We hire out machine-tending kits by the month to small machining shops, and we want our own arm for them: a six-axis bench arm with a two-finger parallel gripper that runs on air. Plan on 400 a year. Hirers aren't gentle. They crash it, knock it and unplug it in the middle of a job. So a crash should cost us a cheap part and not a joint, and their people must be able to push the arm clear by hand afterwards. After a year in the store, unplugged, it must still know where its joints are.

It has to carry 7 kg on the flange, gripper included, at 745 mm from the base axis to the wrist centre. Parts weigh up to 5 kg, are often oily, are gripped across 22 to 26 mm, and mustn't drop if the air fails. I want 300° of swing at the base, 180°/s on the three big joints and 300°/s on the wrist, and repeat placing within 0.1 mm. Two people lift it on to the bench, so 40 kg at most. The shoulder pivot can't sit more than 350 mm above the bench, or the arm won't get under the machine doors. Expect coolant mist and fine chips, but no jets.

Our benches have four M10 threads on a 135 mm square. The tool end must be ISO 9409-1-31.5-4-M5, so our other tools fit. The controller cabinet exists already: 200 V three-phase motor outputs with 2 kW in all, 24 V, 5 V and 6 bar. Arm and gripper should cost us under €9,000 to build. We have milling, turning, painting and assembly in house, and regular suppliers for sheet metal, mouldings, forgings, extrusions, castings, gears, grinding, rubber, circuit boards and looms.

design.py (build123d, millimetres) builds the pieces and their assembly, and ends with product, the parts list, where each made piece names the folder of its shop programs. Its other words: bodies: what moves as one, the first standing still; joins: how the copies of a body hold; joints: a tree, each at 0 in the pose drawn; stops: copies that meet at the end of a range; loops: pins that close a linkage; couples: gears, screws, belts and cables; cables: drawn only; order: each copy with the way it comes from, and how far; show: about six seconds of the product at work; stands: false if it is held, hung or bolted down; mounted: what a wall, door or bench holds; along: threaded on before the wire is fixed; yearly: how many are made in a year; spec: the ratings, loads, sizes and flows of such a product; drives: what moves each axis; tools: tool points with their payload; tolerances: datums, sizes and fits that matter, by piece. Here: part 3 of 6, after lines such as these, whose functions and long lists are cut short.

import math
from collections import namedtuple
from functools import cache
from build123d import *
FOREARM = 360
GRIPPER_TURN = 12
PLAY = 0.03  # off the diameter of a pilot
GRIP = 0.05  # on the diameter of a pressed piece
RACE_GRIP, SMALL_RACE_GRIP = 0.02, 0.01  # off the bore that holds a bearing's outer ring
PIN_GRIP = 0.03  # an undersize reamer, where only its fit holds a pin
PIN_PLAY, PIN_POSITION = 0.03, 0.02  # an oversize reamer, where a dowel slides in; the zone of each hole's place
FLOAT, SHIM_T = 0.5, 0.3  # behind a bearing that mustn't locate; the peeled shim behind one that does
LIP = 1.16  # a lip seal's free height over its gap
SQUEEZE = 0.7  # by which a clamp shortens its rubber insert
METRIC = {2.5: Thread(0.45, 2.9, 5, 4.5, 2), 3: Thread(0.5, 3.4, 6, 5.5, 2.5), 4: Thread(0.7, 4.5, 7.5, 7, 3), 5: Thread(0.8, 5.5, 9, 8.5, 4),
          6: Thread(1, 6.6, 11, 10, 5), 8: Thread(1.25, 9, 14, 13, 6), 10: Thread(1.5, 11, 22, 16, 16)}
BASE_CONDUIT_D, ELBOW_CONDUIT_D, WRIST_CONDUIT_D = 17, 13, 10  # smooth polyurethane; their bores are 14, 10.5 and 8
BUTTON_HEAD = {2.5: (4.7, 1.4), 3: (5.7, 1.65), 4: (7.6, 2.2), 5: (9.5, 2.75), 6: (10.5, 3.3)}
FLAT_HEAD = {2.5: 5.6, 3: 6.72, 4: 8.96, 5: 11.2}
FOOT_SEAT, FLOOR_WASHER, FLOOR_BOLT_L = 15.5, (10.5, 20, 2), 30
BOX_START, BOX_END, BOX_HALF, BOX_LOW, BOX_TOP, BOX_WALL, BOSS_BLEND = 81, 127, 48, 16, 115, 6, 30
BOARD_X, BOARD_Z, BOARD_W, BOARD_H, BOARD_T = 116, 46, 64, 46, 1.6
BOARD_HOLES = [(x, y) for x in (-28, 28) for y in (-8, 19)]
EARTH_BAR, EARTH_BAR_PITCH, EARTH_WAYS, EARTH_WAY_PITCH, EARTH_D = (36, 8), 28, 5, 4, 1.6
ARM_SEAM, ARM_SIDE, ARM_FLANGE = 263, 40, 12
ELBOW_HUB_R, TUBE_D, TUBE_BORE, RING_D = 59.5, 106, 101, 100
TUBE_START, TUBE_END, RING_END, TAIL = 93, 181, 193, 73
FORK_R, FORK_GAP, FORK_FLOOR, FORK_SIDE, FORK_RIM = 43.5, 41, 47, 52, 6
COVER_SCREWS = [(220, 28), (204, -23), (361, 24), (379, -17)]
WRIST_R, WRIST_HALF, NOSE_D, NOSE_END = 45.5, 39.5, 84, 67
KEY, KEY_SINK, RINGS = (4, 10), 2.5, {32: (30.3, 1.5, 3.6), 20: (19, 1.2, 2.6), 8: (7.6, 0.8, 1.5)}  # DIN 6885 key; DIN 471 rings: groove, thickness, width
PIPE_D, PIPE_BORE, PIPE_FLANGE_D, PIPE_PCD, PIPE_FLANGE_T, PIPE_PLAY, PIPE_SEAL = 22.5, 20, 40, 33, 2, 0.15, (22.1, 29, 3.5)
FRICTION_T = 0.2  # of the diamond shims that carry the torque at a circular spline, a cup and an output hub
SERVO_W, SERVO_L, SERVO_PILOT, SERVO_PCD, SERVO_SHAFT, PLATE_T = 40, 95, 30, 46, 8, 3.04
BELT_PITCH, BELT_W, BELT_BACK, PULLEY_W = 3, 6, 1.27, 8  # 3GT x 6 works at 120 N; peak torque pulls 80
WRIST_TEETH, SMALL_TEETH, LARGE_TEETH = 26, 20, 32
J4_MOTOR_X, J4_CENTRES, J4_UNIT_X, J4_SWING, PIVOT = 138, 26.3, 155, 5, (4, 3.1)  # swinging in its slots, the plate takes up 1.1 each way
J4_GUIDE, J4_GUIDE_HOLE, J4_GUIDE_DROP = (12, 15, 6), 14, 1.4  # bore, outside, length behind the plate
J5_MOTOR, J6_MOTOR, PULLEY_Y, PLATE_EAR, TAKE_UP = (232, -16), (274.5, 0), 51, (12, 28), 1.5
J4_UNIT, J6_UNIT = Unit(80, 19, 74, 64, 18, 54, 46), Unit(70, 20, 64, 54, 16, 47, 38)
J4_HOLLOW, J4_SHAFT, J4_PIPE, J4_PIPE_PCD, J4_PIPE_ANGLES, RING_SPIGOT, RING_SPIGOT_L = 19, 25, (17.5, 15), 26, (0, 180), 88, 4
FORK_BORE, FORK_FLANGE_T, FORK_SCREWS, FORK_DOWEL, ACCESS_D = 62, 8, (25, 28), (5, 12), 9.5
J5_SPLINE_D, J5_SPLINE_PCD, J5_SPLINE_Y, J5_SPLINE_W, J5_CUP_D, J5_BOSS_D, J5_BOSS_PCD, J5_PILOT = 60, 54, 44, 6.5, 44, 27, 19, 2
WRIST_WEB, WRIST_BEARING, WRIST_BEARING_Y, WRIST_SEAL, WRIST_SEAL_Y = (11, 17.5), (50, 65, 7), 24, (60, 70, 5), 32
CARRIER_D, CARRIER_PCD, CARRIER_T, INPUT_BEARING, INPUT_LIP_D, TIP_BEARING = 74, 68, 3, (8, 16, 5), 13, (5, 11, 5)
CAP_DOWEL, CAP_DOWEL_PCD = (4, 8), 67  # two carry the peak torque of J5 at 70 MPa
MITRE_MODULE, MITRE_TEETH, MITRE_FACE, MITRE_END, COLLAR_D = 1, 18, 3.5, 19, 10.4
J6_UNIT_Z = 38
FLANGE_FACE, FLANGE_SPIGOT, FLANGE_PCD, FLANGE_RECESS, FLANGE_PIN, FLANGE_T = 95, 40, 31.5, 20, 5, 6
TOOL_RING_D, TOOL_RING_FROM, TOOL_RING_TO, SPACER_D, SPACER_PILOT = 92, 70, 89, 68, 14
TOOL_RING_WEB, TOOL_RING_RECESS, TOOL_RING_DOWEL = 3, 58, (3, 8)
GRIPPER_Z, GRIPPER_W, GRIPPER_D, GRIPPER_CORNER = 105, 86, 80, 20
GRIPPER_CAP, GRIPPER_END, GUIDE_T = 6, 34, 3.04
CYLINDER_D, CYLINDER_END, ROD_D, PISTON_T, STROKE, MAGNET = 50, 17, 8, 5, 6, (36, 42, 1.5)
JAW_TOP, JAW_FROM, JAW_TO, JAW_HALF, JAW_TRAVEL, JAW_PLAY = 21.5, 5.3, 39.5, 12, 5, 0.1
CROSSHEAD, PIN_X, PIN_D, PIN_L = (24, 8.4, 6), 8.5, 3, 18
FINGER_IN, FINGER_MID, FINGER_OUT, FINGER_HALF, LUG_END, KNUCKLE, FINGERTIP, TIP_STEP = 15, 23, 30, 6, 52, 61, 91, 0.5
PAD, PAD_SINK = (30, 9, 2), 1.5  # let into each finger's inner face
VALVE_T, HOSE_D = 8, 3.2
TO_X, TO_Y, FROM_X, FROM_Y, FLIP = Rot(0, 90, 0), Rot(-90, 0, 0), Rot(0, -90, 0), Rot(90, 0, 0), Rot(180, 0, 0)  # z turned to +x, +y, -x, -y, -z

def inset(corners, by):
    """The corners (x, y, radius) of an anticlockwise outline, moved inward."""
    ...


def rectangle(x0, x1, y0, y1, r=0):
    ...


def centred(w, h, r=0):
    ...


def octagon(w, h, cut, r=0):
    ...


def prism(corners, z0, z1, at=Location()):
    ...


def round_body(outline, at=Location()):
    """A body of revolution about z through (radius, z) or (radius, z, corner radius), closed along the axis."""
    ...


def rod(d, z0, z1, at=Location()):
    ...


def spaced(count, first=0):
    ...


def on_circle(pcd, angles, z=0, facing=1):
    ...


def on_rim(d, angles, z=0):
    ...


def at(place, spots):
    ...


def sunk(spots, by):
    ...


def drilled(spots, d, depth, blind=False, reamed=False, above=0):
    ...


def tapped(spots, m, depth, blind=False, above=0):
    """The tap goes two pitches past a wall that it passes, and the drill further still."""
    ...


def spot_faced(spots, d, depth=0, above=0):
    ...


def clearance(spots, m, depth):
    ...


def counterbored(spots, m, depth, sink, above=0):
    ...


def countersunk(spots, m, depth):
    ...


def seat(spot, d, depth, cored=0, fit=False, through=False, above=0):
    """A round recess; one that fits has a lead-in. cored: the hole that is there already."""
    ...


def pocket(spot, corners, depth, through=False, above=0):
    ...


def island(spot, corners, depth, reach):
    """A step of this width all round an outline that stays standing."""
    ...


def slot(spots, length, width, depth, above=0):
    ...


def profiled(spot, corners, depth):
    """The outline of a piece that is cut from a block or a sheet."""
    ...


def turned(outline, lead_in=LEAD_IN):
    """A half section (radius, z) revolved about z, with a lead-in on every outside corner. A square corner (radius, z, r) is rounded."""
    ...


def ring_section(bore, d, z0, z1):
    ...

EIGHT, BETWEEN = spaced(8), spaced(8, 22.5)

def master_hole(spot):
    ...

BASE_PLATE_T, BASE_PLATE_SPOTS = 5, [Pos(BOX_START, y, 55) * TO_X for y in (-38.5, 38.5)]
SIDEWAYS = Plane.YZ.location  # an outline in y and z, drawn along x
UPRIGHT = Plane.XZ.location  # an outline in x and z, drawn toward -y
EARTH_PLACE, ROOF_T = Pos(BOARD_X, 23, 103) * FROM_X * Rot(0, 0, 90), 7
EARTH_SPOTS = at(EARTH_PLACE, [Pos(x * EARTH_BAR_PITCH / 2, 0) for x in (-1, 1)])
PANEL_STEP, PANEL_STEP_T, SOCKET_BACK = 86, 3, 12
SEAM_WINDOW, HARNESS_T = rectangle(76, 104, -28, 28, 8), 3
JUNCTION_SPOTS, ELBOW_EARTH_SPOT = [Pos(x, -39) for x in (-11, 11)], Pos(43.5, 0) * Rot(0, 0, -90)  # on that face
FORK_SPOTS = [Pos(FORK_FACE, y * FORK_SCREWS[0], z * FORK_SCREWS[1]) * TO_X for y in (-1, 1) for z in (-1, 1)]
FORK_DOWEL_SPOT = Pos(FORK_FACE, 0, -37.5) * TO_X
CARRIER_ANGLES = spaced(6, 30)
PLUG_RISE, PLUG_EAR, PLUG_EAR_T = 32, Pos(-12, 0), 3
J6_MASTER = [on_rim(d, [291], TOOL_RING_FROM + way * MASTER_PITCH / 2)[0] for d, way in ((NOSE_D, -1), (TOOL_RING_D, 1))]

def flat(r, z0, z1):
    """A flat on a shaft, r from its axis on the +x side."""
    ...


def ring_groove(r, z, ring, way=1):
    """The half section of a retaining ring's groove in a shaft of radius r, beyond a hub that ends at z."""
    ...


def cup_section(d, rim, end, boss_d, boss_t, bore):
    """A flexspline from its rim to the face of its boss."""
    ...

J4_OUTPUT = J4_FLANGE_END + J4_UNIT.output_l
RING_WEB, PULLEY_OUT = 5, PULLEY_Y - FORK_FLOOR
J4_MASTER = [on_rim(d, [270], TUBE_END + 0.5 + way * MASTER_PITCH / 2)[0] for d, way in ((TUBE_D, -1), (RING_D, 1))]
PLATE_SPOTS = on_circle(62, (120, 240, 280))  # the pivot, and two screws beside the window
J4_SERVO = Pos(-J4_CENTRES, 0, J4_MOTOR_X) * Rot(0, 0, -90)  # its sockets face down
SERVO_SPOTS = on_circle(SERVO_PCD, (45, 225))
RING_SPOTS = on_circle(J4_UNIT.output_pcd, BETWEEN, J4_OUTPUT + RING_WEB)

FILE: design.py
J4_PIPE_SPOTS = on_circle(J4_PIPE_PCD, J4_PIPE_ANGLES, J4_OUTPUT + RING_WEB + PIPE_FLANGE_T)


def make_forearm_ring():
    """The wrist fork is centred on its spigot, dowelled, and bolted to its end face."""
    spigot, pilot, bore, shoulder, web = (RING_SPIGOT - PLAY) / 2, J4_UNIT.output_d / 2, J4_PIPE[0] / 2, RING_END - 0.3, J4_OUTPUT + RING_WEB
    with BuildPart() as part:
        turned([(pilot, TUBE_END + 1), (RING_D / 2, TUBE_END + 1), (RING_D / 2, shoulder), (spigot, shoulder), (spigot, web), (bore, web), (bore, J4_OUTPUT), (pilot, J4_OUTPUT)])
        clearance(RING_SPOTS, 3, RING_WEB)
        tapped(sunk(J4_PIPE_SPOTS, PIPE_FLANGE_T), 3, RING_WEB)
        tapped(at(FROM_X, FORK_SPOTS), 5, web - TUBE_END - 1)
        drilled([FROM_X * FORK_DOWEL_SPOT], FORK_DOWEL[0], FORK_DOWEL[1] / 2 + 0.5, blind=True, reamed=True)
        master_hole(J4_MASTER[1])
    return part.part


def make_forearm_pipe():
    r, bore, start, under, flange = (J4_PIPE[0] - PIPE_PLAY) / 2, J4_PIPE[1] / 2, J4_MOTOR_X + PULLEY_OUT + 0.3, J4_OUTPUT + RING_WEB, J4_PIPE_PCD / 2 + 3.5
    top = under + PIPE_FLANGE_T
    with BuildPart() as part:
        turned([(bore, start), (r, start), (r, under), (flange, under), (flange, top), (bore + 1.5, top), (bore, top - 3)], 0.3)
        clearance(J4_PIPE_SPOTS, 3, PIPE_FLANGE_T)
    return part.part


def make_forearm_motor_plate():
    """It swings on its pivot to tension the belt."""
    pivot, *screws = (spot.position + (0, 0, PLATE_T) for spot in PLATE_SPOTS)
    with BuildPart() as part:
        profiled(Pos(0, 0, PLATE_T), [(-47, -13, 4), (-44, -21.5, 4), (-19, -33, 6), (14, -38, 6), (14, 9, 6), (-14, 35, 6), (-44, 21.5, 4), (-47, 13, 4)], PLATE_T)
        drilled([Pos(-J4_CENTRES, 0, PLATE_T)], SERVO_PILOT + 0.2, PLATE_T)
        drilled([Pos(J4_GUIDE_DROP, 0, PLATE_T)], J4_GUIDE_HOLE, PLATE_T)
        drilled([Pos(pivot)], PIVOT[0] + 0.1, PLATE_T)
        clearance(at(Pos(0, 0, PLATE_T - J4_MOTOR_X) * J4_SERVO, SERVO_SPOTS), 3, PLATE_T)
        slot([Plane(p, Vector(0, 0, 1).cross(p - pivot), (0, 0, 1)).location for p in screws], J4_SWING, METRIC[3].clear, PLATE_T)
    return part.part


def make_forearm_guide():
    """Snapped into the motor plate, it keeps the twisting lines off the servo's flange and the plate's edge."""
    bore, r, neck, grip = J4_GUIDE[0] / 2, J4_GUIDE[1] / 2, J4_GUIDE_HOLE / 2 - 0.05, 3
    with BuildPart() as part:
        turned([(bore, -J4_GUIDE[2], 1), (r, -J4_GUIDE[2]), (r, 0), (neck, 0), (neck, grip), (neck + 0.35, grip), (neck - 0.1, grip + 0.8), (bore, grip + 0.8)], 0.2)
    return part.part


def make_unit_housing(unit, shaft, angles):
    """Of a hat-type strain wave unit: input cover, outer bearing ring and flexspline."""
    end, cup = unit.flange_l + unit.output_l, unit.cup_d / 2
    with BuildPart() as part:
        turned([(shaft / 2 + 0.05, 0), (unit.flange_d / 2 - 0.01, 0), (unit.flange_d / 2 - 0.01, unit.flange_l), (unit.output_d / 2 + 0.05, unit.flange_l), (unit.output_d / 2 + 0.05, 5),
                (cup, 5), (cup, end - 6), (cup - 1, end - 6), (cup - 1, 5), (shaft / 2 + 0.05, 5)], 0)
        clearance(on_circle(unit.pcd, angles, unit.flange_l), 3, unit.flange_l)
        if unit is J4_UNIT:
            tapped([spot * FLIP for spot in PLATE_SPOTS], 3, 5)
    return part.part


def unit_output_spots(unit):
    return on_circle(unit.output_pcd, BETWEEN, unit.flange_l + unit.output_l)


def make_unit_output(unit, shaft):
    """Inner bearing ring, circular spline and output cover."""
    end, cup = unit.flange_l + unit.output_l, unit.cup_d / 2 + 0.05
    with BuildPart() as part:
        turned([(cup, 5.5), (unit.output_d / 2 - 0.01, 5.5), (unit.output_d / 2 - 0.01, end), (shaft / 2 + 0.05, end), (shaft / 2 + 0.05, end - 5), (cup, end - 5)], 0)
        tapped(unit_output_spots(unit), 3, 8, blind=True)
    return part.part


def make_unit_input(unit, shaft, bore, start):
    end, r = unit.flange_l + unit.output_l, unit.cup_d / 2 - 1.05
    neck = [] if bore else [(shaft / 2, MITRE_END - J6_UNIT_Z), (COLLAR_D / 2, MITRE_END - J6_UNIT_Z), (COLLAR_D / 2, -0.5), (shaft / 2, -0.5)]  # the mitre gear's shoulder
    with BuildPart() as part:
        turned([(bore / 2, start), (shaft / 2, start), *neck, (shaft / 2, end - 14), (r, end - 14), (r, end - 7), (shaft / 2, end - 7), (shaft / 2, end - 1), (bore / 2, end - 1)], 0)
        if not bore:
            flat(shaft / 2 - 0.5, start - 1, start + 9)
    return part.part


# ================================================================ wrist servos, pulleys and belts
SERVO_LEADS = {"power": (-5, 3.5), "brake": (0, 2), "encoder": (4.5, 3)}  # where each leaves its servo, and its diameter
OUTLET_Y, OUTLET_Z, PLUG_ROW, PLUG_Z = 17.9, -66, 14, 6


def make_servo_case():
    """Flange, stator, brake and encoder cap behind z = 0, with the outlet of its three flying leads."""
    body = SERVO_W - 2
    with BuildPart() as part:
        add(prism(centred(SERVO_W, SERVO_W), -6, 0) & rod(SERVO_PCD + 6, -6, 0))
        add(rod(SERVO_PILOT, 0, 2.5))
        add(prism(centred(body, body), -52, -6) & rod(body + 6, -52, -6))
        add(round_body([(14, -SERVO_L), (15, 1 - SERVO_L), (15, -76), (16, -76), (16, -52)]))
        add(prism(rectangle(-8, 8, 10, SERVO_W / 2), OUTLET_Z, OUTLET_Z + 12))
        add(round_body([(4.05, -80), (4.05, -48), (9.5, -48), (9.5, -10), (4.05, -10), (4.05, 3)]), mode=Mode.SUBTRACT)
        tapped(SERVO_SPOTS, 3, 6)
    return part.part


def make_servo_rotor():
    r = SERVO_SHAFT / 2
    with BuildPart() as part:
        turned([(0, -79), (r, -79), (r, -47), (9, -47), (9, -11), (r, -11), (r, 12), (0, 12)], 0)
        flat(r - 0.5, 4, 13)
    return part.part


def make_servo_plug():
    """A holder with a keyed plug for each of a servo's leads; all leads leave toward -y."""
    with BuildPart() as part:
        add(prism(rectangle(-8.5, PLUG_ROW + 7.5, -4.5, 4.5, 1), 0, 10))
        add(prism(rectangle(-16, 0, -4, 4, 3), 0, PLUG_EAR_T))
        clearance(sunk([PLUG_EAR], -PLUG_EAR_T), 3, PLUG_EAR_T)
    return part.part


def pulley_d(teeth):
    return teeth * BELT_PITCH / math.pi - 0.76


def pulley_screw(teeth):
    return on_rim(pulley_d(teeth), [0], PULLEY_W / 2)


def make_pulley(teeth, bore):
    r, small = pulley_d(teeth) / 2, teeth < LARGE_TEETH
    with BuildPart() as part:
        if small:
            turned([(bore / 2, 0), (r + 1.2, 0), (r + 1.2, 0.8), (r, 0.8), (r, PULLEY_W - 0.8), (r + 1.2, PULLEY_W - 0.8), (r + 1.2, PULLEY_W), (bore / 2, PULLEY_W)], 0)
            tapped(pulley_screw(teeth), 3, r - bore / 2 + 0.4)
        else:
            turned(ring_section(bore, 2 * r, 0, PULLEY_W), 0)
        with BuildSketch(Plane.XY.offset(0.8 * small)):
            with PolarLocations(r - 0.25, teeth, 180 / teeth):
                Circle(0.9)
        extrude(amount=PULLEY_W - 1.6 * small, mode=Mode.SUBTRACT)
    return part.part


def make_belt(centres, near_teeth, far_teeth):
    """From a small pulley at the origin to the one on the x axis."""
    near, far = pulley_d(near_teeth) / 2, pulley_d(far_teeth) / 2
    lean = (far - near) / centres
    out = Vector(-lean, math.sqrt(1 - lean * lean))
    with BuildPart() as part:
        with BuildSketch(Plane.XY.offset((PULLEY_W - BELT_W) / 2)):
            for back, mode in ((BELT_BACK, Mode.ADD), (0, Mode.SUBTRACT)):
                a, b = out * (near + back), Vector(centres, 0) + out * (far + back)
                with BuildLine():
                    Line(a, b)
                    ThreePointArc(b, (centres + far + back, 0), (b.X, -b.Y))
                    Line((b.X, -b.Y), (a.X, -a.Y))
                    ThreePointArc((a.X, -a.Y), (-near - back, 0), a)
                make_face(mode=mode)
        extrude(amount=BELT_W)
    return part.part


def make_wrist_motor_plate():
    half = SERVO_W / 2 + 1
    with BuildPart() as part:
        profiled(Pos(0, 0, PLATE_T), rectangle(-half, half, -half, PLATE_EAR[1] + 6, 4), PLATE_T)
        drilled([Pos(0, 0, PLATE_T)], SERVO_PILOT + 0.2, PLATE_T)
        slot([Pos(x * PLATE_EAR[0], PLATE_EAR[1], PLATE_T) for x in (-1, 1)], 2 * TAKE_UP, METRIC[4].clear, PLATE_T)  # belt tension
        countersunk(at(Pos(0, 0, PLATE_T), SERVO_SPOTS), 3, PLATE_T)
    return part.part


# ================================================================ J5 and J6, each along its own axis from the wrist centre
CARRIER_FACE = FORK_FLOOR + CARRIER_T
SLEEVE_START = J5_SPLINE_Y - J5_SPLINE_W
BEARING_END = WRIST_BEARING_Y + WRIST_BEARING[2]
INPUT_BEARING_Y = CARRIER_FACE - INPUT_BEARING[2]
CARRIER_SPOTS = on_circle(CARRIER_PCD, CARRIER_ANGLES, CARRIER_FACE)
J5_SPLINE_SPOTS = on_circle(J5_SPLINE_PCD, BETWEEN, CARRIER_FACE)
CAP_DOWEL_SPOTS = on_circle(CAP_DOWEL_PCD, spaced(2), CARRIER_FACE)
J5_BOSS_T, J5_GENERATOR, J5_CUP_END = 3.5, (30, 37, 43), WRIST_WEB[1] + FRICTION_T
J5_CUP_SPOTS = on_circle(J5_BOSS_PCD, spaced(6), J5_CUP_END + J5_BOSS_T)
J5_GENERATOR_SPOT = on_rim(16, [0], 33.5)


def carrier_holes(side, depth):
    clearance(CARRIER_SPOTS, 3, CARRIER_T)
    tapped([Pos(x - FOREARM, -side * z, CARRIER_FACE) for x, z in COVER_SCREWS[2:]], 4, depth, blind=depth > CARRIER_FACE - J5_SPLINE_Y)


def make_wrist_cap():
    """Its bearing goes in from the inside, against a lip that takes the wave generator's thrust."""
    pilot, bore, lip = (J5_SPLINE_D - PLAY) / 2, (INPUT_BEARING[1] - SMALL_RACE_GRIP) / 2, J5_SPLINE_Y + INPUT_BEARING[2]
    with BuildPart() as part:
        turned([(bore, J5_SPLINE_Y), (pilot, J5_SPLINE_Y), (pilot, FORK_FLOOR), (CARRIER_D / 2, FORK_FLOOR), (CARRIER_D / 2, CARRIER_FACE), (10, CARRIER_FACE), (10, CARRIER_FACE + 0.5),
                (INPUT_LIP_D / 2, CARRIER_FACE + 0.5), (INPUT_LIP_D / 2, lip), (bore, lip)])
        carrier_holes(1, CARRIER_FACE - J5_SPLINE_Y)
        counterbored(J5_SPLINE_SPOTS, 3, CARRIER_FACE - J5_SPLINE_Y, 3)
        drilled(CAP_DOWEL_SPOTS, CAP_DOWEL[0] + PIN_PLAY, CARRIER_T, reamed=True)
    return part.part


def bearing_stub(shim=0):
    """The half section of the stub on which the wrist body turns."""
    seat_r, end = WRIST_BEARING[0] / 2, BEARING_END + shim
    return [(seat_r, WRIST_BEARING_Y), (seat_r, end), (seat_r + 2, end), (seat_r + 2, end + 0.5), ((J5_SPLINE_D - PLAY) / 2, end + 0.5)]


def make_wrist_sleeve():
    bore = J5_CUP_D / 2 + 0.8
    with BuildPart() as part:
        turned([(bore, WRIST_BEARING_Y), *bearing_stub(), ((J5_SPLINE_D - PLAY) / 2, SLEEVE_START), (24, SLEEVE_START), (24, SLEEVE_START - 2.2), (bore, SLEEVE_START - 2.2)])
        tapped(on_circle(J5_SPLINE_PCD, BETWEEN, SLEEVE_START), 3, SLEEVE_START - BEARING_END)
    return part.part


def make_wrist_spline():
    r, bore = J5_SPLINE_D / 2 - 0.01, J5_CUP_D / 2 + 0.05
    with BuildPart() as part:
        turned([(bore, SLEEVE_START - 2), (23.99, SLEEVE_START - 2), (23.99, SLEEVE_START), (r, SLEEVE_START), (r, J5_SPLINE_Y), (bore, J5_SPLINE_Y)], 0)
        clearance(on_circle(J5_SPLINE_PCD, BETWEEN, J5_SPLINE_Y), 3, J5_SPLINE_W)
    return part.part


def make_wrist_flexspline():
    with BuildPart() as part:
        turned(cup_section(J5_CUP_D, J5_SPLINE_Y - 0.5, J5_CUP_END, J5_BOSS_D - 0.02, J5_BOSS_T, 10), 0)
        clearance(J5_CUP_SPOTS, 5, J5_BOSS_T)
    return part.part


def make_wrist_generator():
    (start, middle, end), bore, r = J5_GENERATOR, SERVO_SHAFT / 2 + 0.01, J5_CUP_D / 2 - 1.05
    with BuildPart() as part:
        turned([(bore, start), (8, start), (8, middle), (r, middle), (r, end), (bore, end)], 0)
        tapped(J5_GENERATOR_SPOT, 3, 4.4)
    return part.part


PULLEY_END = PULLEY_Y + PULLEY_W


def make_wrist_shaft():
    """The wave generator sits between its collar and a retaining ring; a shim at its tip takes up the end play."""
    r, tip, start, shoulder = SERVO_SHAFT / 2, TIP_BEARING[0] / 2, WRIST_WEB[1] - TIP_BEARING[2], WRIST_WEB[1] + SHIM_T
    with BuildPart() as part:
        turned([(0, start), (tip, start), (tip, shoulder), (tip + 0.8, shoulder), (tip + 0.8, 27), (r, 27), *ring_groove(r, J5_GENERATOR[0], RINGS[SERVO_SHAFT], -1)[::-1], (r, J5_GENERATOR[2]),
                (COLLAR_D / 2, J5_GENERATOR[2]), (COLLAR_D / 2, J5_SPLINE_Y), (r, J5_SPLINE_Y), (r, PULLEY_END), (0, PULLEY_END)], 0.3)
        flat(r - 0.5, J5_GENERATOR[0] + 1, J5_GENERATOR[1])
        flat(r - 0.5, PULLEY_Y + 1, PULLEY_END + 1)
    return part.part


def make_mitre_carrier():
    bore, nose, inner = (INPUT_BEARING[1] - SMALL_RACE_GRIP) / 2, INPUT_BEARING[1] / 2 + 3, MITRE_END + INPUT_BEARING[2]
    with BuildPart() as part:
        turned([(bore, MITRE_END), (nose, MITRE_END), (nose, WRIST_BEARING_Y), *bearing_stub(SHIM_T), ((J5_SPLINE_D - PLAY) / 2, FORK_FLOOR), (CARRIER_D / 2, FORK_FLOOR),
                (CARRIER_D / 2, CARRIER_FACE), (bore, CARRIER_FACE), (bore, INPUT_BEARING_Y), (INPUT_LIP_D / 2, INPUT_BEARING_Y), (INPUT_LIP_D / 2, inner), (bore, inner)])
        carrier_holes(-1, 7)
    return part.part


MITRE_SHAFT_END = 8.5
MITRE_SCREW = on_rim(15, [0], MITRE_END - 4.5)


def make_mitre_shaft():
    r = SERVO_SHAFT / 2
    with BuildPart() as part:
        turned([(0, MITRE_SHAFT_END), (r, MITRE_SHAFT_END), (r, CARRIER_FACE), (COLLAR_D / 2, CARRIER_FACE), (COLLAR_D / 2, PULLEY_Y), (r, PULLEY_Y), (r, PULLEY_END), (0, PULLEY_END)], 0.3)
        flat(r - 0.5, MITRE_SHAFT_END - 1, MITRE_END - 1.5)
        flat(r - 0.5, PULLEY_Y + 1, PULLEY_END + 1)
    return part.part


def make_mitre_gear():
    """Straight bevel teeth whose apex is the origin. Its thrust presses it on a shim, which sets its mounting distance."""
    r, pressure = MITRE_MODULE * MITRE_TEETH / 2, math.radians(20)
    back = r * math.sqrt(2)
    involute = lambda angle: math.tan(angle) - angle
    flank = []
    for height in (-1.25, -0.5, 0, 0.5, 1):
        rho = back + height * MITRE_MODULE
        half = (math.pi * MITRE_MODULE / 4 - 0.04) / back + involute(pressure) - involute(math.acos(min(back * math.cos(pressure) / rho, 1)))
        flank.append((rho / (2 * back - rho), half * math.sqrt(2)))
    tooth = [(slope, -half) for slope, half in flank] + flank[::-1]
    outline = [(slope * math.cos(half + math.radians(a)), slope * math.sin(half + math.radians(a))) for a in spaced(MITRE_TEETH) for slope, half in tooth]
    toe = 2 * r - MITRE_FACE * math.sqrt(2)
    with BuildPart() as part:
        add(Solid.make_loft([Wire.make_polygon([(x * z, y * z, z) for x, y in outline]) for z in (5, r + 2)], ruled=True))
        add(round_body([(0, toe - 5), (5, toe - 5), (r + 3, toe - r - 3), (r + 3, r - 3), (7.5, 2 * r - 7.5), (0, 2 * r - 7.5)]), mode=Mode.INTERSECT)
        add(round_body([(7.5, r + 1.2), (7.5, MITRE_END - 1), (COLLAR_D / 2, MITRE_END - 1), (COLLAR_D / 2, MITRE_END - SHIM_T)]))
        drilled([Pos(0, 0, MITRE_END)], SERVO_SHAFT + 0.02, MITRE_END)
        tapped(MITRE_SCREW, 3, 3.9)
    return part.part


# ================================================================ tool flange, ring and spacer
J6_OUTPUT = J6_UNIT_Z + J6_UNIT.flange_l + J6_UNIT.output_l
FLANGE_BACK = J6_OUTPUT + FLANGE_T
FLANGE_SPOTS = on_circle(J6_UNIT.output_pcd, BETWEEN, FLANGE_BACK + TOOL_RING_WEB)
RING_DOWEL_SPOT = on_circle(J6_UNIT.output_pcd, [0], FLANGE_BACK + TOOL_RING_WEB)
ISO_ANGLES, ISO_PIN = spaced(4, 45), [0]
SPACER_START, SPACER_SINK = FLANGE_FACE - 5, 5.4
HOLDER_ANGLE = 270  # on the spacer, inside the gripper's outline, so that it clears the fork at both ends of J5
HOLDER_SPOT = on_rim(SPACER_D - 6, [HOLDER_ANGLE], GRIPPER_Z - 6.5)
GRIPPER_SCREWS = [(x, y) for x in (-22, 22) for y in (-20.5, 20.5)]
FLANGE_DOWEL_L, GRIPPER_DOWELS, GRIPPER_DOWEL = 14, [(30, 0), (-29.5, 5)], (4, 16)  # the gripper fits one way only
FLANGE_DOWEL_D = FLANGE_PIN - 0.02  # an h8 pin: bonded into the spacer, it slides into the flange


def make_tool_flange():
    pilot, spigot = J6_UNIT.output_d / 2, (FLANGE_SPIGOT - PLAY) / 2
    with BuildPart() as part:
        turned([(0, J6_OUTPUT), (pilot, J6_OUTPUT), (pilot, J6_OUTPUT - 2), (pilot + 1.5, J6_OUTPUT - 2), (pilot + 1.5, FLANGE_BACK), (spigot, FLANGE_BACK),
                (spigot, FLANGE_FACE), (FLANGE_RECESS / 2, FLANGE_FACE), (FLANGE_RECESS / 2, FLANGE_FACE - 6), (0, FLANGE_FACE - 6)])
        clearance(sunk(FLANGE_SPOTS, TOOL_RING_WEB), 3, FLANGE_T)
        drilled(sunk(RING_DOWEL_SPOT, TOOL_RING_WEB), TOOL_RING_DOWEL[0] - PIN_GRIP, FLANGE_T, reamed=True)
        tapped(on_circle(FLANGE_PCD, ISO_ANGLES, FLANGE_FACE), 5, 9.5, blind=True)
        drilled(on_circle(FLANGE_PCD, ISO_PIN, FLANGE_FACE), FLANGE_PIN, 6, blind=True, reamed=True)
    return part.part


def make_tool_ring():
    """Screwed and dowelled to the flange, it stays on at a tool change. The flange's spigot and face stand out of it."""
    r, bore, web, recess = TOOL_RING_D / 2, J6_UNIT.output_d / 2 + 2.5, FLANGE_BACK + TOOL_RING_WEB, TOOL_RING_RECESS / 2
    with BuildPart() as part:
        turned([(bore, TOOL_RING_FROM), (NOSE_D / 2, TOOL_RING_FROM), (NOSE_D / 2, TOOL_RING_FROM + 2), (r - 1, TOOL_RING_FROM + 2), (r, TOOL_RING_FROM + 3), (r, TOOL_RING_TO - 1),
                (r - 1, TOOL_RING_TO), (recess, TOOL_RING_TO), (recess, web),
                (FLANGE_SPIGOT / 2, web), (FLANGE_SPIGOT / 2, FLANGE_BACK), (bore, FLANGE_BACK)])
        clearance(FLANGE_SPOTS, 3, TOOL_RING_WEB)
        drilled(RING_DOWEL_SPOT, TOOL_RING_DOWEL[0] + PIN_PLAY, TOOL_RING_WEB, reamed=True)
        slot(on_circle(TOOL_RING_D + 4, spaced(10, 9), TOOL_RING_TO), 2, 5.5, 17)  # hook spanner notches
        master_hole(Rot(0, 0, -GRIPPER_TURN) * J6_MASTER[1])
    return part.part


def make_tool_spacer():
    """The gripper's adapter to ISO 9409-1-31.5-4-M5."""
    neck, pilot, spigot = SPACER_D / 2 - 3, (SPACER_PILOT - PLAY) / 2, FLANGE_SPIGOT / 2
    with BuildPart() as part:
        turned([(0, FLANGE_FACE), (spigot, FLANGE_FACE), (spigot, SPACER_START), (neck, SPACER_START), (neck, FLANGE_FACE),
                (SPACER_D / 2, FLANGE_FACE), (SPACER_D / 2, GRIPPER_Z), (pilot, GRIPPER_Z), (pilot, GRIPPER_Z + 1.8), (0, GRIPPER_Z + 1.8)])
        counterbored(on_circle(FLANGE_PCD, ISO_ANGLES, GRIPPER_Z), 5, GRIPPER_Z - FLANGE_FACE, SPACER_SINK)
        tapped([Pos(x, y, GRIPPER_Z) for x, y in GRIPPER_SCREWS], 4, 7.2, blind=True)
        drilled(on_circle(FLANGE_PCD, ISO_PIN, GRIPPER_Z), FLANGE_PIN, GRIPPER_Z - FLANGE_FACE, reamed=True)
        drilled([Pos(x, y, GRIPPER_Z) for x, y in GRIPPER_DOWELS], GRIPPER_DOWEL[0] + PIN_PLAY, 6, blind=True, reamed=True)
        spot_faced(HOLDER_SPOT, 11, above=4)
        tapped(HOLDER_SPOT, 6, 9, blind=True)
    return part.part


# ================================================================ gripper, drawn open
GRIPPER_OUTLINE = octagon(GRIPPER_W, GRIPPER_D, GRIPPER_CORNER, 1)
LID_SCREWS = [(x, y) for x in (-36, 36) for y in (-14, 14)]
GUIDE_SCREWS = [(sx * x, sy * y) for x, y in ((32, 17), (5, 17)) for sx in (-1, 1) for sy in (-1, 1)]
GRIPPER_SINK, AIR_D, AIR_Y = 5, 2.5, -16
CLOSE_PORT, OPEN_PORT = (Pos(0, -GRIPPER_D / 2, z) * FROM_Y for z in (GRIPPER_CAP / 2, CYLINDER_END + AIR_D))
SENSOR_SPOT, SENSOR_L = Pos(-10, -GRIPPER_D / 2, 14) * FROM_Y, 11  # just past the end of the magnet's travel, it is on only with the jaws open
SIDE_PLUG_SPOTS = [Pos(-10, GRIPPER_D / 2, 13) * TO_Y, Pos((GRIPPER_W - GRIPPER_CORNER) / 2 - 4, (GRIPPER_D - GRIPPER_CORNER) / 2 + 4, 13) * Rot(0, 0, 45) * TO_X]
BUSH_D, BUSH_T, SEAL_CORD = 14, 2, 1.5
PIN_Z = JAW_TOP + CROSSHEAD[2] / 2
FINGER_SCREWS = (42, 49)
VALVE_SPOTS = [Pos(8, -GRIPPER_D / 2, z) * FROM_Y for z in (10, 17)]
VENT_SPOT = Pos(-11, GRIPPER_D / 2, GRIPPER_END)  # a notch under the guide plate vents the jaws' track
PIN_HOLES = [Rot(0, 0, a) * Pos((GRIPPER_W + GRIPPER_D - 2 * GRIPPER_CORNER) / math.sqrt(8), y, z) * TO_X for a, y, z in ((135, 12, 24), (135, -11, 10), (45, 4.5, 19))]
PAD_SPOT = Pos(FINGER_IN, 0, FINGERTIP - 3 - PAD[0] / 2) * FROM_X


def on_gripper(points, z, facing=1):
    return [Pos(x, y, z) * (Location() if facing > 0 else FLIP) for x, y in points]


def make_gripper_body():
    top, height = Pos(0, 0, GRIPPER_CAP) * FLIP, GRIPPER_END - GRIPPER_CAP
    floor = Pos(0, 0, CYLINDER_END) * FLIP
    with BuildPart() as part:
        profiled(top, GRIPPER_OUTLINE, height)
        seat(top, CYLINDER_D + 3.4, 1.15)
        seat(top * Pos(0, 0, -1.15), CYLINDER_D, CYLINDER_END - GRIPPER_CAP - 1.15, fit=True)
        seat(floor, BUSH_D, BUSH_T, fit=True)
        spot_faced([floor * Pos(0, 0, -BUSH_T)], ROD_D + 2.4, 1.9)
        drilled([floor * Pos(0, 0, -BUSH_T - 1.9)], ROD_D + 0.2, JAW_TOP - CYLINDER_END - BUSH_T - 1.9)
        drilled([Pos(0, AIR_Y, CYLINDER_END) * FLIP], AIR_D, AIR_D, blind=True)
        tapped(on_gripper(LID_SCREWS, GRIPPER_CAP, -1), 4, 8, blind=True)
        pocket(Pos(0, 0, GRIPPER_END), centred(2 * JAW_TO + 1, 2 * JAW_HALF, 3.4), GRIPPER_END - JAW_TOP)
        counterbored(on_gripper(GRIPPER_SCREWS, GRIPPER_END), 4, height, GRIPPER_SINK)
        tapped(on_gripper(GUIDE_SCREWS, GRIPPER_END), 3, 6.5, blind=True)
        drilled([OPEN_PORT], AIR_D, GRIPPER_D / 2 + AIR_Y - 1, blind=True)
        tapped([SENSOR_SPOT], 5, SENSOR_L + 1.2, blind=True)
        spot_faced(SIDE_PLUG_SPOTS, 6.5, 1.8)
        tapped(sunk(SIDE_PLUG_SPOTS, 1.8), 3, 7, blind=True)
        drilled(on_gripper(GRIPPER_DOWELS, GRIPPER_CAP, -1), GRIPPER_DOWEL[0], 5.5, blind=True, reamed=True)
        tapped(VALVE_SPOTS, 3, 7, blind=True)
        pocket(VENT_SPOT, rectangle(-3, 3, JAW_HALF - GRIPPER_D / 2 - 3, 3, 2), 1.5)
        drilled(PIN_HOLES, 1.5, 2, blind=True)
    return part.part


def make_gripper_cap():
    with BuildPart() as part:
        profiled(Pos(0, 0, GRIPPER_CAP), GRIPPER_OUTLINE, GRIPPER_CAP)
        seat(FLIP, SPACER_PILOT, 2, fit=True)
        clearance(on_gripper(LID_SCREWS + GRIPPER_SCREWS, 0, -1), 4, GRIPPER_CAP)
        drilled([Pos(0, AIR_Y, GRIPPER_CAP)], AIR_D, GRIPPER_CAP / 2, blind=True)
        drilled([CLOSE_PORT], AIR_D, GRIPPER_D / 2 + AIR_Y - 1, blind=True)
        drilled(on_gripper(GRIPPER_DOWELS, 0, -1), GRIPPER_DOWEL[0] + PIN_PLAY, GRIPPER_CAP, reamed=True)
    return part.part


def make_guide_plate():
    """The bridge between its two windows guides the crosshead's tail."""
    face, inner, outer = GRIPPER_END + GUIDE_T, FINGER_IN - JAW_TRAVEL - 0.5, FINGER_MID + 1.5
    with BuildPart() as part:
        profiled(Pos(0, 0, face), inset(octagon(GRIPPER_W, GRIPPER_D, GRIPPER_CORNER, 3), 1), GUIDE_T)
        for turn in spaced(2):
            pocket(Pos(0, 0, face) * Rot(0, 0, turn), rectangle(inner, outer, -FINGER_HALF - 0.5, FINGER_HALF + 0.5, 1.5), GUIDE_T, through=True)
        drilled([Pos(0, 0, face)], ROD_D, GUIDE_T, reamed=True)
        drilled(on_gripper(GRIPPER_SCREWS, face), METRIC[4].sink, GUIDE_T)
        countersunk(on_gripper(GUIDE_SCREWS, face), 3, GUIDE_T)
    return part.part


PISTON_GROOVE, PISTON_END, PISTON_RECESS = GRIPPER_CAP + PISTON_T / 2, GRIPPER_CAP + PISTON_T, MAGNET[2] + 0.1
PISTON_SPOT = Pos(0, 0, GRIPPER_CAP + PISTON_RECESS) * FLIP


def make_piston():
    r, recess, top, end = (CYLINDER_D - 0.15) / 2, MAGNET[1] / 2 + 0.05, GRIPPER_CAP, PISTON_END
    with BuildPart() as part:
        turned([(0, top + PISTON_RECESS), (recess, top + PISTON_RECESS), (recess, top), (recess + 2, top), (recess + 2, top + 0.3), (r, top + 0.3), (r, PISTON_GROOVE - 1), (r - 1.15, PISTON_GROOVE - 1),
                (r - 1.15, PISTON_GROOVE + 1), (r, PISTON_GROOVE + 1), (r, end - 0.3), (12, end - 0.3), (12, end), (0, end)], 0.2)
        countersunk([PISTON_SPOT], 4, PISTON_T - PISTON_RECESS)
    return part.part


def make_rod_bush():
    r, bore, end, lead = (BUSH_D + GRIP) / 2, ROD_D / 2, CYLINDER_END + BUSH_T, 0.3
    with BuildPart() as part:
        turned([(bore, CYLINDER_END), (r, CYLINDER_END), (r, end - lead), (r - lead, end), (bore + lead, end), (bore, end - lead)], 0)
    return part.part


PIN_SPOTS = [Pos(x, CROSSHEAD[1] / 2, PIN_Z) * TO_Y for x in (-PIN_X, PIN_X)]


def make_crosshead():
    """In one piece with the piston rod and a tail. Bush and guide plate carry it on both sides of its pins, so that one jaw may stall alone: 200 MPa."""
    length, width, height = CROSSHEAD
    r, collar, under, tip = (ROD_D - 0.05) / 2, length / 2 + 0.5, JAW_TOP + height, GRIPPER_END + GUIDE_T + 0.4
    with BuildPart() as part:
        turned([(0, PISTON_END), (r, PISTON_END), (r, JAW_TOP), (collar, JAW_TOP), (collar, under), (r, under), (r, tip), (0, tip)], 0.3)
        island(Pos(0, 0, under), centred(length, width, 2.5), height + 0.5, collar - width / 2 + 0.5)
        tapped([Pos(0, 0, PISTON_END) * FLIP], 4, 8, blind=True)
        drilled(PIN_SPOTS, PIN_D - 0.02, width, reamed=True)
    return part.part

def make_jaw(stock=0):
    """stock: what is left on its back and sides for grinding. Its wedge slots are closed at both ends."""
    half, top, bottom, fork = JAW_HALF - JAW_PLAY / 2 + stock, JAW_TOP + JAW_PLAY / 2 - stock, GRIPPER_END - JAW_PLAY / 2, CROSSHEAD[1] / 2 + 0.15
    wedge = Pos(PIN_X + JAW_TRAVEL / 2, 0, PIN_Z + STROKE / 2) * Rot(0, -math.degrees(math.atan2(STROKE, JAW_TRAVEL)), 0)
    with BuildPart() as part:
        profiled(Pos(0, 0, LUG_END), [(JAW_FROM, -half, 0.5), (JAW_TO, -half, 3.5), (JAW_TO, half, 3.5), (JAW_FROM, half, 0.5)], LUG_END - top)
        island(Pos(0, 0, LUG_END), rectangle(FINGER_IN + 0.5, FINGER_MID, -FINGER_HALF, FINGER_HALF, 0.5), LUG_END - bottom, JAW_TO - FINGER_MID + 1)
        pocket(Pos(0, 0, top) * FLIP, rectangle(-2, CROSSHEAD[0] / 2 + JAW_TRAVEL + 0.5, -fork, fork, 2.5), bottom - top + 0.3)
        for side in (TO_Y, FROM_Y):
            slot([wedge * side * Pos(0, 0, half)], math.hypot(STROKE, JAW_TRAVEL) + 0.4, PIN_D + 0.2, half - fork + 0.2)
            drilled([Pos(FINGER_IN + 3.5, 0, FINGER_SCREWS[0] - 1) * side * Pos(0, 0, FINGER_HALF)], 1.5, 2, blind=True)
        tapped([Pos(FINGER_MID, 0, z) * TO_X for z in FINGER_SCREWS], 3, FINGER_MID - FINGER_IN - 0.5)
    return part.part


FINGER_SPOTS = [Pos(FINGER_OUT, 0, z) * TO_X for z in FINGER_SCREWS]


def make_finger():
    top, step = GRIPPER_END + GUIDE_T + 0.5, LUG_END + 2
    with BuildPart() as part:
        profiled(UPRIGHT * Pos(0, 0, FINGER_HALF), [(FINGER_MID, top, 0.5), (FINGER_OUT, top, 0.5), (FINGER_OUT, KNUCKLE, 0.5), (FINGER_OUT - 2.5, KNUCKLE + 1.5, 2.5), (FINGER_IN + 4, FINGERTIP, 1),
                                                    (FINGER_IN, FINGERTIP, 0.5), (FINGER_IN, step, 0.5), (FINGER_MID, step, 2.5)], 2 * FINGER_HALF)
        for side in (TO_Y, FROM_Y):  # the tip is narrower than the root
            pocket(Pos(FINGER_MID, 0, KNUCKLE + 20) * side * Pos(0, 0, FINGER_HALF), centred(30, 40, 5), TIP_STEP)
        counterbored(FINGER_SPOTS, 3, FINGER_OUT - FINGER_MID, 3)
        pocket(PAD_SPOT, centred(*PAD[:2], 2.5), PAD_SINK)
    return part.part


def make_finger_pad():
    """Its grooves let oil out."""
    with BuildPart() as part:
        profiled(Pos(0, 0, PAD[2] - PAD_SINK), centred(PAD[0] - 0.1, PAD[1] - 0.1, 2.5), PAD[2])
        with BuildSketch():
            with GridLocations(4, 0, 6, 1):
                Rectangle(0.8, PAD[1])
        extrude(amount=PAD[2], mode=Mode.SUBTRACT)
    return part.part


def make_holding_valve():
    """Two pilot-operated check valves, with face seals on the gripper's ports: each shuts its chamber until the other hose has pressure."""
    with BuildPart() as part:
        profiled(UPRIGHT * Pos(0, 0, GRIPPER_D / 2 + VALVE_T), rectangle(-5, 12, 0, 24, 1), VALVE_T)
        drilled(sunk([CLOSE_PORT, OPEN_PORT], -VALVE_T), AIR_D, VALVE_T)
        tapped(sunk([CLOSE_PORT, OPEN_PORT], -VALVE_T), 3, 4, blind=True)
        clearance(sunk(VALVE_SPOTS, -VALVE_T), 3, VALVE_T)
    return part.part


def make_board():
    with BuildPart() as part:
        with BuildSketch():
            Rectangle(BOARD_W, BOARD_H)
            with Locations(*BOARD_HOLES):
                Circle(1.6, mode=Mode.SUBTRACT)
        extrude(amount=BOARD_T)
    return part.part


# ================================================================ standard parts and fittings
def hexagon(across, z0, z1):
    return prism([(across / math.sqrt(3) * math.cos(math.radians(a)), across / math.sqrt(3) * math.sin(math.radians(a)), 0) for a in spaced(6, 30)], z0, z1)


def make_screw(m, length, head, key, top):
    """A shank under a head (radius, z), with a hexagon socket."""
    tip = min(0.12 * m, 0.6)
    with BuildPart() as part:
        add(round_body([(m / 2 - tip, -length), (m / 2, tip - length), *head]))
        add(hexagon(key, top - 0.45 * m, top), mode=Mode.SUBTRACT)
    return part.part


@cache
def cap_screw(m, length):  # ISO 4762
    r = METRIC[m].head / 2
    return make_screw(m, length, [(m / 2, 0), (r, 0), (r, 0.9 * m), (0.9 * r, m)], METRIC[m].key, m)


@cache
def button_screw(m, length):  # ISO 7380
    r, h = BUTTON_HEAD[m][0] / 2, BUTTON_HEAD[m][1]
    return make_screw(m, length, [(m / 2, 0), (r, 0), (r, 0.15 * h), (0.9 * r, 0.45 * h), (0.7 * r, 0.78 * h), (0.45 * r, h)], 0.62 * m, h)


@cache
def flat_screw(m, length):  # ISO 10642
    r = FLAT_HEAD[m] / 2
    return make_screw(m, length, [(m / 2, m / 2 - r), (r, 0)], 0.62 * m, 0)


@cache
def set_screw(m, length):  # ISO 4026
    return make_screw(m, length, [(m / 2, 0)], m / 2, 0)


def make_floor_bolt():  # ISO 4017 M10x30
    with BuildPart() as part:
        add(rod(10, -FLOOR_BOLT_L, 0))
        add(hexagon(METRIC[10].key, 0, 6.4))
    return part.part


def make_dowel(d, length):  # ISO 2338, ISO 8734
    with BuildPart() as part:
        turned([(0, 0), (d / 2, 0), (d / 2, length), (0, length)], d / 10)
    return part.part


def make_pull_dowel(d, length):  # ISO 8733, ISO 8735
    with BuildPart() as part:
        turned([(0, 0), (d / 2, 0), (d / 2, length), (0, length)], d / 15)
        tapped([FLIP], 4 if d < 8 else 5 if d < 10 else 6, d, blind=True)
    return part.part


def make_shoulder_screw():
    return make_screw(3, PIVOT[1] + 4, [(1.5, -PIVOT[1]), (PIVOT[0] / 2, -PIVOT[1]), (PIVOT[0] / 2, 0), (3.5, 0), (3.5, 3)], 2, 3)


def make_key():  # DIN 6885 A
    with BuildPart() as part:
        profiled(Pos(0, 0, KEY[0] - KEY_SINK), centred(KEY[1], KEY[0], KEY[0] / 2), KEY[0])
    return part.part


def make_retaining_ring(groove, t, width):  # DIN 471, as it sits in its groove
    gap, lug = 0.08 * groove + 0.4, 0.7 * width + 2
    with BuildPart() as part:
        with BuildSketch():
            with Locations((width / 4, 0)):
                Circle(groove / 2 + 0.75 * width)
            with Locations((-groove / 2 - lug / 2 + 0.5, 0)):
                RectangleRounded(lug + 1, gap + 2 * lug, 1)
                Rectangle(3 * lug, gap, mode=Mode.SUBTRACT)
                with GridLocations(0, gap + lug, 1, 2):
                    Circle(0.2 * lug, mode=Mode.SUBTRACT)
            Circle(groove / 2, mode=Mode.SUBTRACT)
        extrude(amount=t)
    return part.part


def make_lip_seal(bore, d, gap, lip_r=None):
    """Its back, at z = 0, is bonded to one link. Its lip is drawn free, into the face across the gap."""
    inner, outer = bore / 2, d / 2
    tip = lip_r or outer - 0.5
    with BuildPart() as part:
        turned([(inner, 0), (outer, 0), (outer, 0.4 * gap), (inner + 1.8, 0.4 * gap), (tip + 0.5, 0.9 * gap), (tip, LIP * gap), (inner, 0.6 * gap)], 0)
    return part.part


def make_o_ring(bore, cord):
    with BuildPart() as part:
        Torus((bore + cord) / 2, cord / 2)
    return part.part


SPACER_STUD = 4.5


@cache
def make_hex_spacer(length):
    with BuildPart() as part:
        add(hexagon(5, 0, length))
        add(rod(3, -SPACER_STUD, 0))
        tapped([Pos(0, 0, length)], 3, 6.5, blind=True)
    return part.part


def make_plug(d, flange_d, depth, flange_t=1, rib=0.5):
    """A cup-shaped push-in cap with a barbed rib."""
    r = d / 2
    with BuildPart() as part:
        turned([(0, 0), (r - 1.5, 0), (r - 1.5, -depth), (r - 0.2, -depth), (r + rib, -depth / 2), (r, -depth / 2), (r, 0), (flange_d / 2, 0), (flange_d / 2, flange_t), (0, flange_t)], 0)
    return part.part


# Where each cable passes the seam of the upper arm: x, y, diameter
HARNESS = {"J3 power": (80.5, -14, 5), "J3 brake": (81, -21, 3), "J3 encoder": (80.5, -7, 4), "wrist power": (87.5, -20, 5), "wrist encoders": (91, -14.5, 4), "wrist brakes": (93.5, -22, 3),
           "close": (83, 12, HOSE_D), "open": (89, 12, HOSE_D), "sensor": (86, 17, 2)}


def make_harness_plate():
    with BuildPart() as part:
        profiled(Pos(0, 0, ARM_SEAM), inset(SEAM_WINDOW, -2.7), HARNESS_T)
        for x, y, d in HARNESS.values():
            drilled([Pos(x, y, ARM_SEAM)], d, HARNESS_T)
    return part.part


# Where each cable leaves the connector box for the base: y, z, diameter
BASE_HARNESS = {"J1 power": (-26, 68, 5), "J2 encoder": (-18, 68, 4), "J2 power": (-10.5, 68, 5), "wrist encoders": (-3, 68, 4), "wrist power": (4.5, 68, 5), "J3 encoder": (12, 68, 4),
                "J3 power": (19, 68, 5), "J1 encoder": (26, 68, 4), "J1 brake": (-20, 32, 3), "J2 brake": (-12, 32, 3), "J3 brake": (-4, 32, 3), "wrist brakes": (12, 32, 3)}


def make_base_harness_plate():
    with BuildPart() as part:
        profiled(SIDEWAYS * Pos(0, 0, BOX_START + BASE_PLATE_T), [(-29, 28, 4), (29, 28, 4), (42, 41, 4), (42, 75, 4), (-42, 75, 4), (-42, 41, 4)], BASE_PLATE_T)
        for y, z, d in BASE_HARNESS.values():
            drilled([SIDEWAYS * Pos(y, z, BOX_START + BASE_PLATE_T)], d, BASE_PLATE_T)
        clearance(sunk(BASE_PLATE_SPOTS, -BASE_PLATE_T), 3, BASE_PLATE_T)
    return part.part


def polar(r, angle, z=0):
    return r * math.cos(math.radians(angle)), r * math.sin(math.radians(angle)), z


# Where each line lies in the pipes of J1 and J4, in the conduit under the elbow, and at the junction
J1_LINES = {"wrist power": (0, 0), "J3 encoder": (6.4, 25), "J3 power": (6.4, 72), "wrist encoders": (6.4, 125), "wrist brakes": (6.4, 175),
            "J2 encoder": (6.4, 222), "J2 power": (6.4, 270), "J2 brake": (6.4, 312), "J3 brake": (6.4, 345)}  # radius, angle
J4_LINES = {"sensor": (0, 0), "J6 encoder": (5, 20), "close": (5, 67), "open": (5, 116), "J5 encoder": (5, 163),
            "J5 brake": (5, 202), "J5 power": (5, 244), "J6 power": (5, 298), "J6 brake": (5, 340)}
LOOP_LINES = {"close": (1.7, -0.7), "open": (-1.7, -0.7), "sensor": (0, 2)}
JUNCTION_LINES = {"wrist power": -19, "wrist encoders": -13.5, "wrist brakes": -9,
                  "J5 encoder": 1.5, "J5 brake": 4.7, "J5 power": 8.2, "J6 power": 12.4, "J6 brake": 15.9, "J6 encoder": 19.2}
J4_PLUGS = {"power": (-28.5, 7), "brake": (-21.5, 4.4), "encoder": (-13, 10)}  # place, width
CLAMP_T, INSERT_T, INSERT_RIM, INSERT_FLARE, LOOP_SPREAD = 4, 2.5, 2.5, (1.5, 3), 1.3


def line_d(name):
    return {**HARNESS, **BASE_HARNESS}[name][2] if name in {**HARNESS, **BASE_HARNESS} else SERVO_LEADS[name.split()[1]][1]


def make_harness_clamp(bore, pcd, angles):
    """A gland on the turning end of a cable pipe. Its screws drive a rubber insert into the pipe's flare, which closes it on every line."""
    lip, recess, r = bore / 2 + 0.2, bore / 2 + INSERT_RIM, pcd / 2 + 3.5
    with BuildPart() as part:
        turned([(recess, 0), (r, 0), (r, CLAMP_T), (lip, CLAMP_T), (lip, INSERT_T), (recess, INSERT_T)], 0.3)
        clearance(on_circle(pcd, angles, CLAMP_T), 3, CLAMP_T)
    return part.part


def make_clamp_insert(bore, lines, turn):
    """Slit to each hole, and drawn free, into its gland. The slits are left out"""
    r, (flare, depth), top = bore / 2, INSERT_FLARE, CLAMP_T + SQUEEZE
    with BuildPart() as part:
        add(round_body([(r, -depth), (r + flare, 0), (r + INSERT_RIM, 0), (r + INSERT_RIM, INSERT_T + SQUEEZE), (r + 0.2, INSERT_T + SQUEEZE), (r + 0.2, top)]))
        for name, (radius, angle) in lines.items():
            drilled([Pos(polar(radius, angle + turn, top))], line_d(name), top + depth)
    return part.part


def make_conduit_insert():
    """Pressed into the mouth of a conduit elbow, it grips both hoses and the sensor's lead."""
    with BuildPart() as part:
        add(rod(12.2, -7, 0))
        for name, place in LOOP_LINES.items():
            drilled([Pos(Vector(place) * LOOP_SPREAD)], line_d(name), 7)
    return part.part


# The junction stands on the elbow housing's face, under the J4 servo
JUNCTION_L, JUNCTION_TOP, JUNCTION_ROW, JUNCTION_FOOT = 32, -23, -27.5, 8
GRIP_BLOCK, GRIP_BAR_T = (-1, 22, -31, 8), 2  # the insert's sides, underside and length
GRIP_SPOTS = [Pos(x, JUNCTION_TOP, GRIP_BLOCK[3] / 2) * TO_Y for x in (GRIP_BLOCK[0] - 3, GRIP_BLOCK[1] + 3)]
SOCKET_FACE, SOCKET_H, PLUG_L, PLUG_NOSE, LATCH = 19, 10, 10, 6, 0.5
J4_PLUG_PLACES = {lead: Pos(x, JUNCTION_TOP + SOCKET_H / 2, SOCKET_FACE) for lead, (x, _) in J4_PLUGS.items()}


def plug_nose(width, play=0):
    """One corner is cut off as a key."""
    x, y = width / 2 - 0.6 + play, 3.2 + play
    return prism([(-x, -y, 0), (x - 1.2, -y, 0), (x, 1.2 - y, 0), (x, y, 0), (-x, y, 0)], 0, PLUG_NOSE + 2 * play)


def make_junction():
    """The potted branch of the wrist loom: three trunks in, the leads of J5 and J6 out through a clamp, and a keyed socket for each lead of J4."""
    side, roof = [(15, -44, 3), (28, -33, 3), (28, JUNCTION_TOP, 0)], SOCKET_H / 2
    with BuildPart() as part:
        add(prism(side + [(-x, y, r) for x, y, r in side[::-1]], 0, JUNCTION_L))
        add(prism(rectangle(-33, -7, JUNCTION_TOP, JUNCTION_TOP + SOCKET_H), SOCKET_FACE, JUNCTION_L))
        add(prism(rectangle(*GRIP_BLOCK[:3], JUNCTION_TOP), 0, GRIP_BLOCK[3]), mode=Mode.SUBTRACT)
        for lead, place in J4_PLUG_PLACES.items():
            add(place * plug_nose(J4_PLUGS[lead][1], 0.1), mode=Mode.SUBTRACT)
            add(prism([(roof, 1, 0), (roof + LATCH + 0.1, 3.5, 0), (roof + LATCH + 0.1, 4, 0), (roof, 4, 0)], -1.5, 1.5, place * SIDEWAYS))
        counterbored(sunk(JUNCTION_SPOTS, -JUNCTION_L), 3, JUNCTION_L, JUNCTION_L - JUNCTION_FOOT)
        tapped(GRIP_SPOTS, 3, 7, blind=True)
    return part.part


def make_j4_plug(lead):
    width, arm = J4_PLUGS[lead][1], SOCKET_H / 2 + LATCH + 0.2
    latch = [(3, -PLUG_L, 0), (arm + 0.8, -PLUG_L, 0), (arm + 0.8, 6, 0), (arm, 6, 0), (arm - LATCH - 0.1, 4.6, 0), (arm - LATCH - 0.1, 4.05, 0), (arm, 4.05, 0), (arm, 2 - PLUG_L, 0), (3, 2 - PLUG_L, 0)]
    with BuildPart() as part:
        add(prism(centred(width, 8), -PLUG_L, 0))
        add(plug_nose(width))
        add(prism(latch, -1.5, 1.5, SIDEWAYS))
    return part.part


def make_junction_insert():
    """Split along its holes, and drawn free, into its bar."""
    with BuildPart() as part:
        add(prism(rectangle(*GRIP_BLOCK[:3], JUNCTION_TOP + 1.4 * SQUEEZE), 0, GRIP_BLOCK[3]))
        for name, x in JUNCTION_LINES.items():
            if name in J4_LINES:
                drilled([Pos(x, JUNCTION_ROW, GRIP_BLOCK[3])], line_d(name), GRIP_BLOCK[3])
    return part.part


def make_junction_bar():
    with BuildPart() as part:
        add(prism(rectangle(GRIP_BLOCK[0] - 6, GRIP_BLOCK[1] + 6, JUNCTION_TOP, JUNCTION_TOP + GRIP_BAR_T), 0.2, GRIP_BLOCK[3]))
        clearance(sunk(GRIP_SPOTS, -GRIP_BAR_T), 3, GRIP_BAR_T)
    return part.part


def make_gland(m, conduit, outline):
    """A straight conduit fitting: its thread points to -z."""
    bore = min(m - 3.4, conduit - 1) / 2
    with BuildPart() as part:
        add(round_body([(m / 2, -7), (m / 2, 0), *outline]))
        add(round_body([(bore, -7), (bore, 4), (conduit / 2, 4), (conduit / 2, outline[-1][1])]), mode=Mode.SUBTRACT)
    return part.part


ELBOW_RISE, ELBOW_REACH = 14, 25


def make_elbow_fitting(m, conduit):
    """A swivel conduit elbow: its thread points to -z, its mouth to +x."""
    r, outlet = m / 2 + 1.5, Pos(0, 0, ELBOW_RISE) * TO_X
    with BuildPart() as part:
        add(round_body([(m / 2, -7), (m / 2, 0), (r + 0.5, 0), (r + 0.5, 3), (r - 0.5, 3), (r - 0.5, ELBOW_RISE + r, r - 1)]))
        add(round_body([(r - 1.5, 0), (r - 1.5, 10), (r + 0.5, 11), (r + 0.5, 20), (r - 0.5, 20), (r - 0.5, 22), (r + 0.5, 22), (r + 0.5, ELBOW_REACH)], outlet))
        add(rod(m - 4.5, -7, ELBOW_RISE + 3), mode=Mode.SUBTRACT)
        add(rod(conduit, 0, ELBOW_REACH, outlet), mode=Mode.SUBTRACT)
    return part.part


HOLDER_RISE = 11


def make_conduit_holder():
    eye = Pos(0, 0, HOLDER_RISE) * TO_X
    with BuildPart() as part:
        add(round_body([(3, -8), (3, 0), (5, 0), (5, 4), (3, 4), (3, 5.5)]))
        add(rod(12.6, -7, 7, eye))
        add(rod(WRIST_CONDUIT_D, -7, 7, eye), mode=Mode.SUBTRACT)
    return part.part


def make_stud_part(m, length, outline):
    """A small round fitting on a threaded stud."""
    with BuildPart() as part:
        add(round_body([(m / 2, -length), (m / 2, 0), *outline]))
    return part.part


def make_air_fitting(hose):
    with BuildPart() as part:
        turned([(0.8, -3.5), (1.5, -3.5), (1.5, 0), (3, 0), (3, 9), (hose / 2, 9), (hose / 2, 3), (0.8, 3)], 0)
    return part.part


def make_breather():
    with BuildPart() as part:
        add(rod(5, -6, 0))
        add(prism(centred(7, 7, 1), 0, 2))
        add(rod(2.5, -6, 1), mode=Mode.SUBTRACT)
    return part.part


def make_socket(socket):
    """A square-flange receptacle with a key, three bayonet pins and crimped contacts."""
    r, flange, top = socket.barrel / 2, 2, 12
    with BuildPart() as part:
        add(prism(centred(socket.flange, socket.flange, 3), 0, flange))
        add(round_body([(socket.hole / 2 - 0.2, -SOCKET_BACK), (socket.hole / 2 - 0.2, 0), (r - 1, 0), (r - 1, top)]))
        add([rod(2, -1.5, 0, spot) for spot in on_rim(socket.barrel, spaced(3, 90), top - 3)])
        add(rod(socket.barrel - 5, flange, top), mode=Mode.SUBTRACT)
        add(prism(rectangle(-1, 1, r - 3.4, r - 2), flange, top - 1))
        with BuildSketch(Plane.XY.offset(flange)):
            for radius, count in socket.rings:
                with PolarLocations(radius, count):
                    Circle(0.8)
        extrude(amount=6)
        clearance(on_circle(socket.pitch * math.sqrt(2), spaced(4, 45), flange), 3, flange)
    return part.part


LUG_T, LUG_L = 1.2, 12


def make_earth_lug():
    with BuildPart() as part:
        profiled(Pos(0, 0, LUG_T), rectangle(-4, LUG_L, -4, 4, 3.9), LUG_T)
        drilled([Pos(0, 0, LUG_T)], 4.3, LUG_T)
    return part.part


EARTH_WAY_SPOTS = [Pos((k - EARTH_WAYS // 2) * EARTH_WAY_PITCH, EARTH_BAR[1] / 2, EARTH_BAR[1] / 2) * TO_Y for k in range(EARTH_WAYS)]


def make_earth_bar():
    """A way with its own screw for each core."""
    length, side = EARTH_BAR
    with BuildPart() as part:
        add(prism(centred(length, side), 0, side))
        add([rod(3, side, side + 2, Pos(spot.position.X, 0)) for spot in EARTH_WAY_SPOTS])
        drilled(EARTH_WAY_SPOTS, 3, side)
        clearance(at(EARTH_PLACE.inverse(), sunk(EARTH_SPOTS, -side)), 4, side)
    return part.part


CELL_D, CELL_L, CELL = 14.5, 50, Pos(0, 0, 9) * TO_X
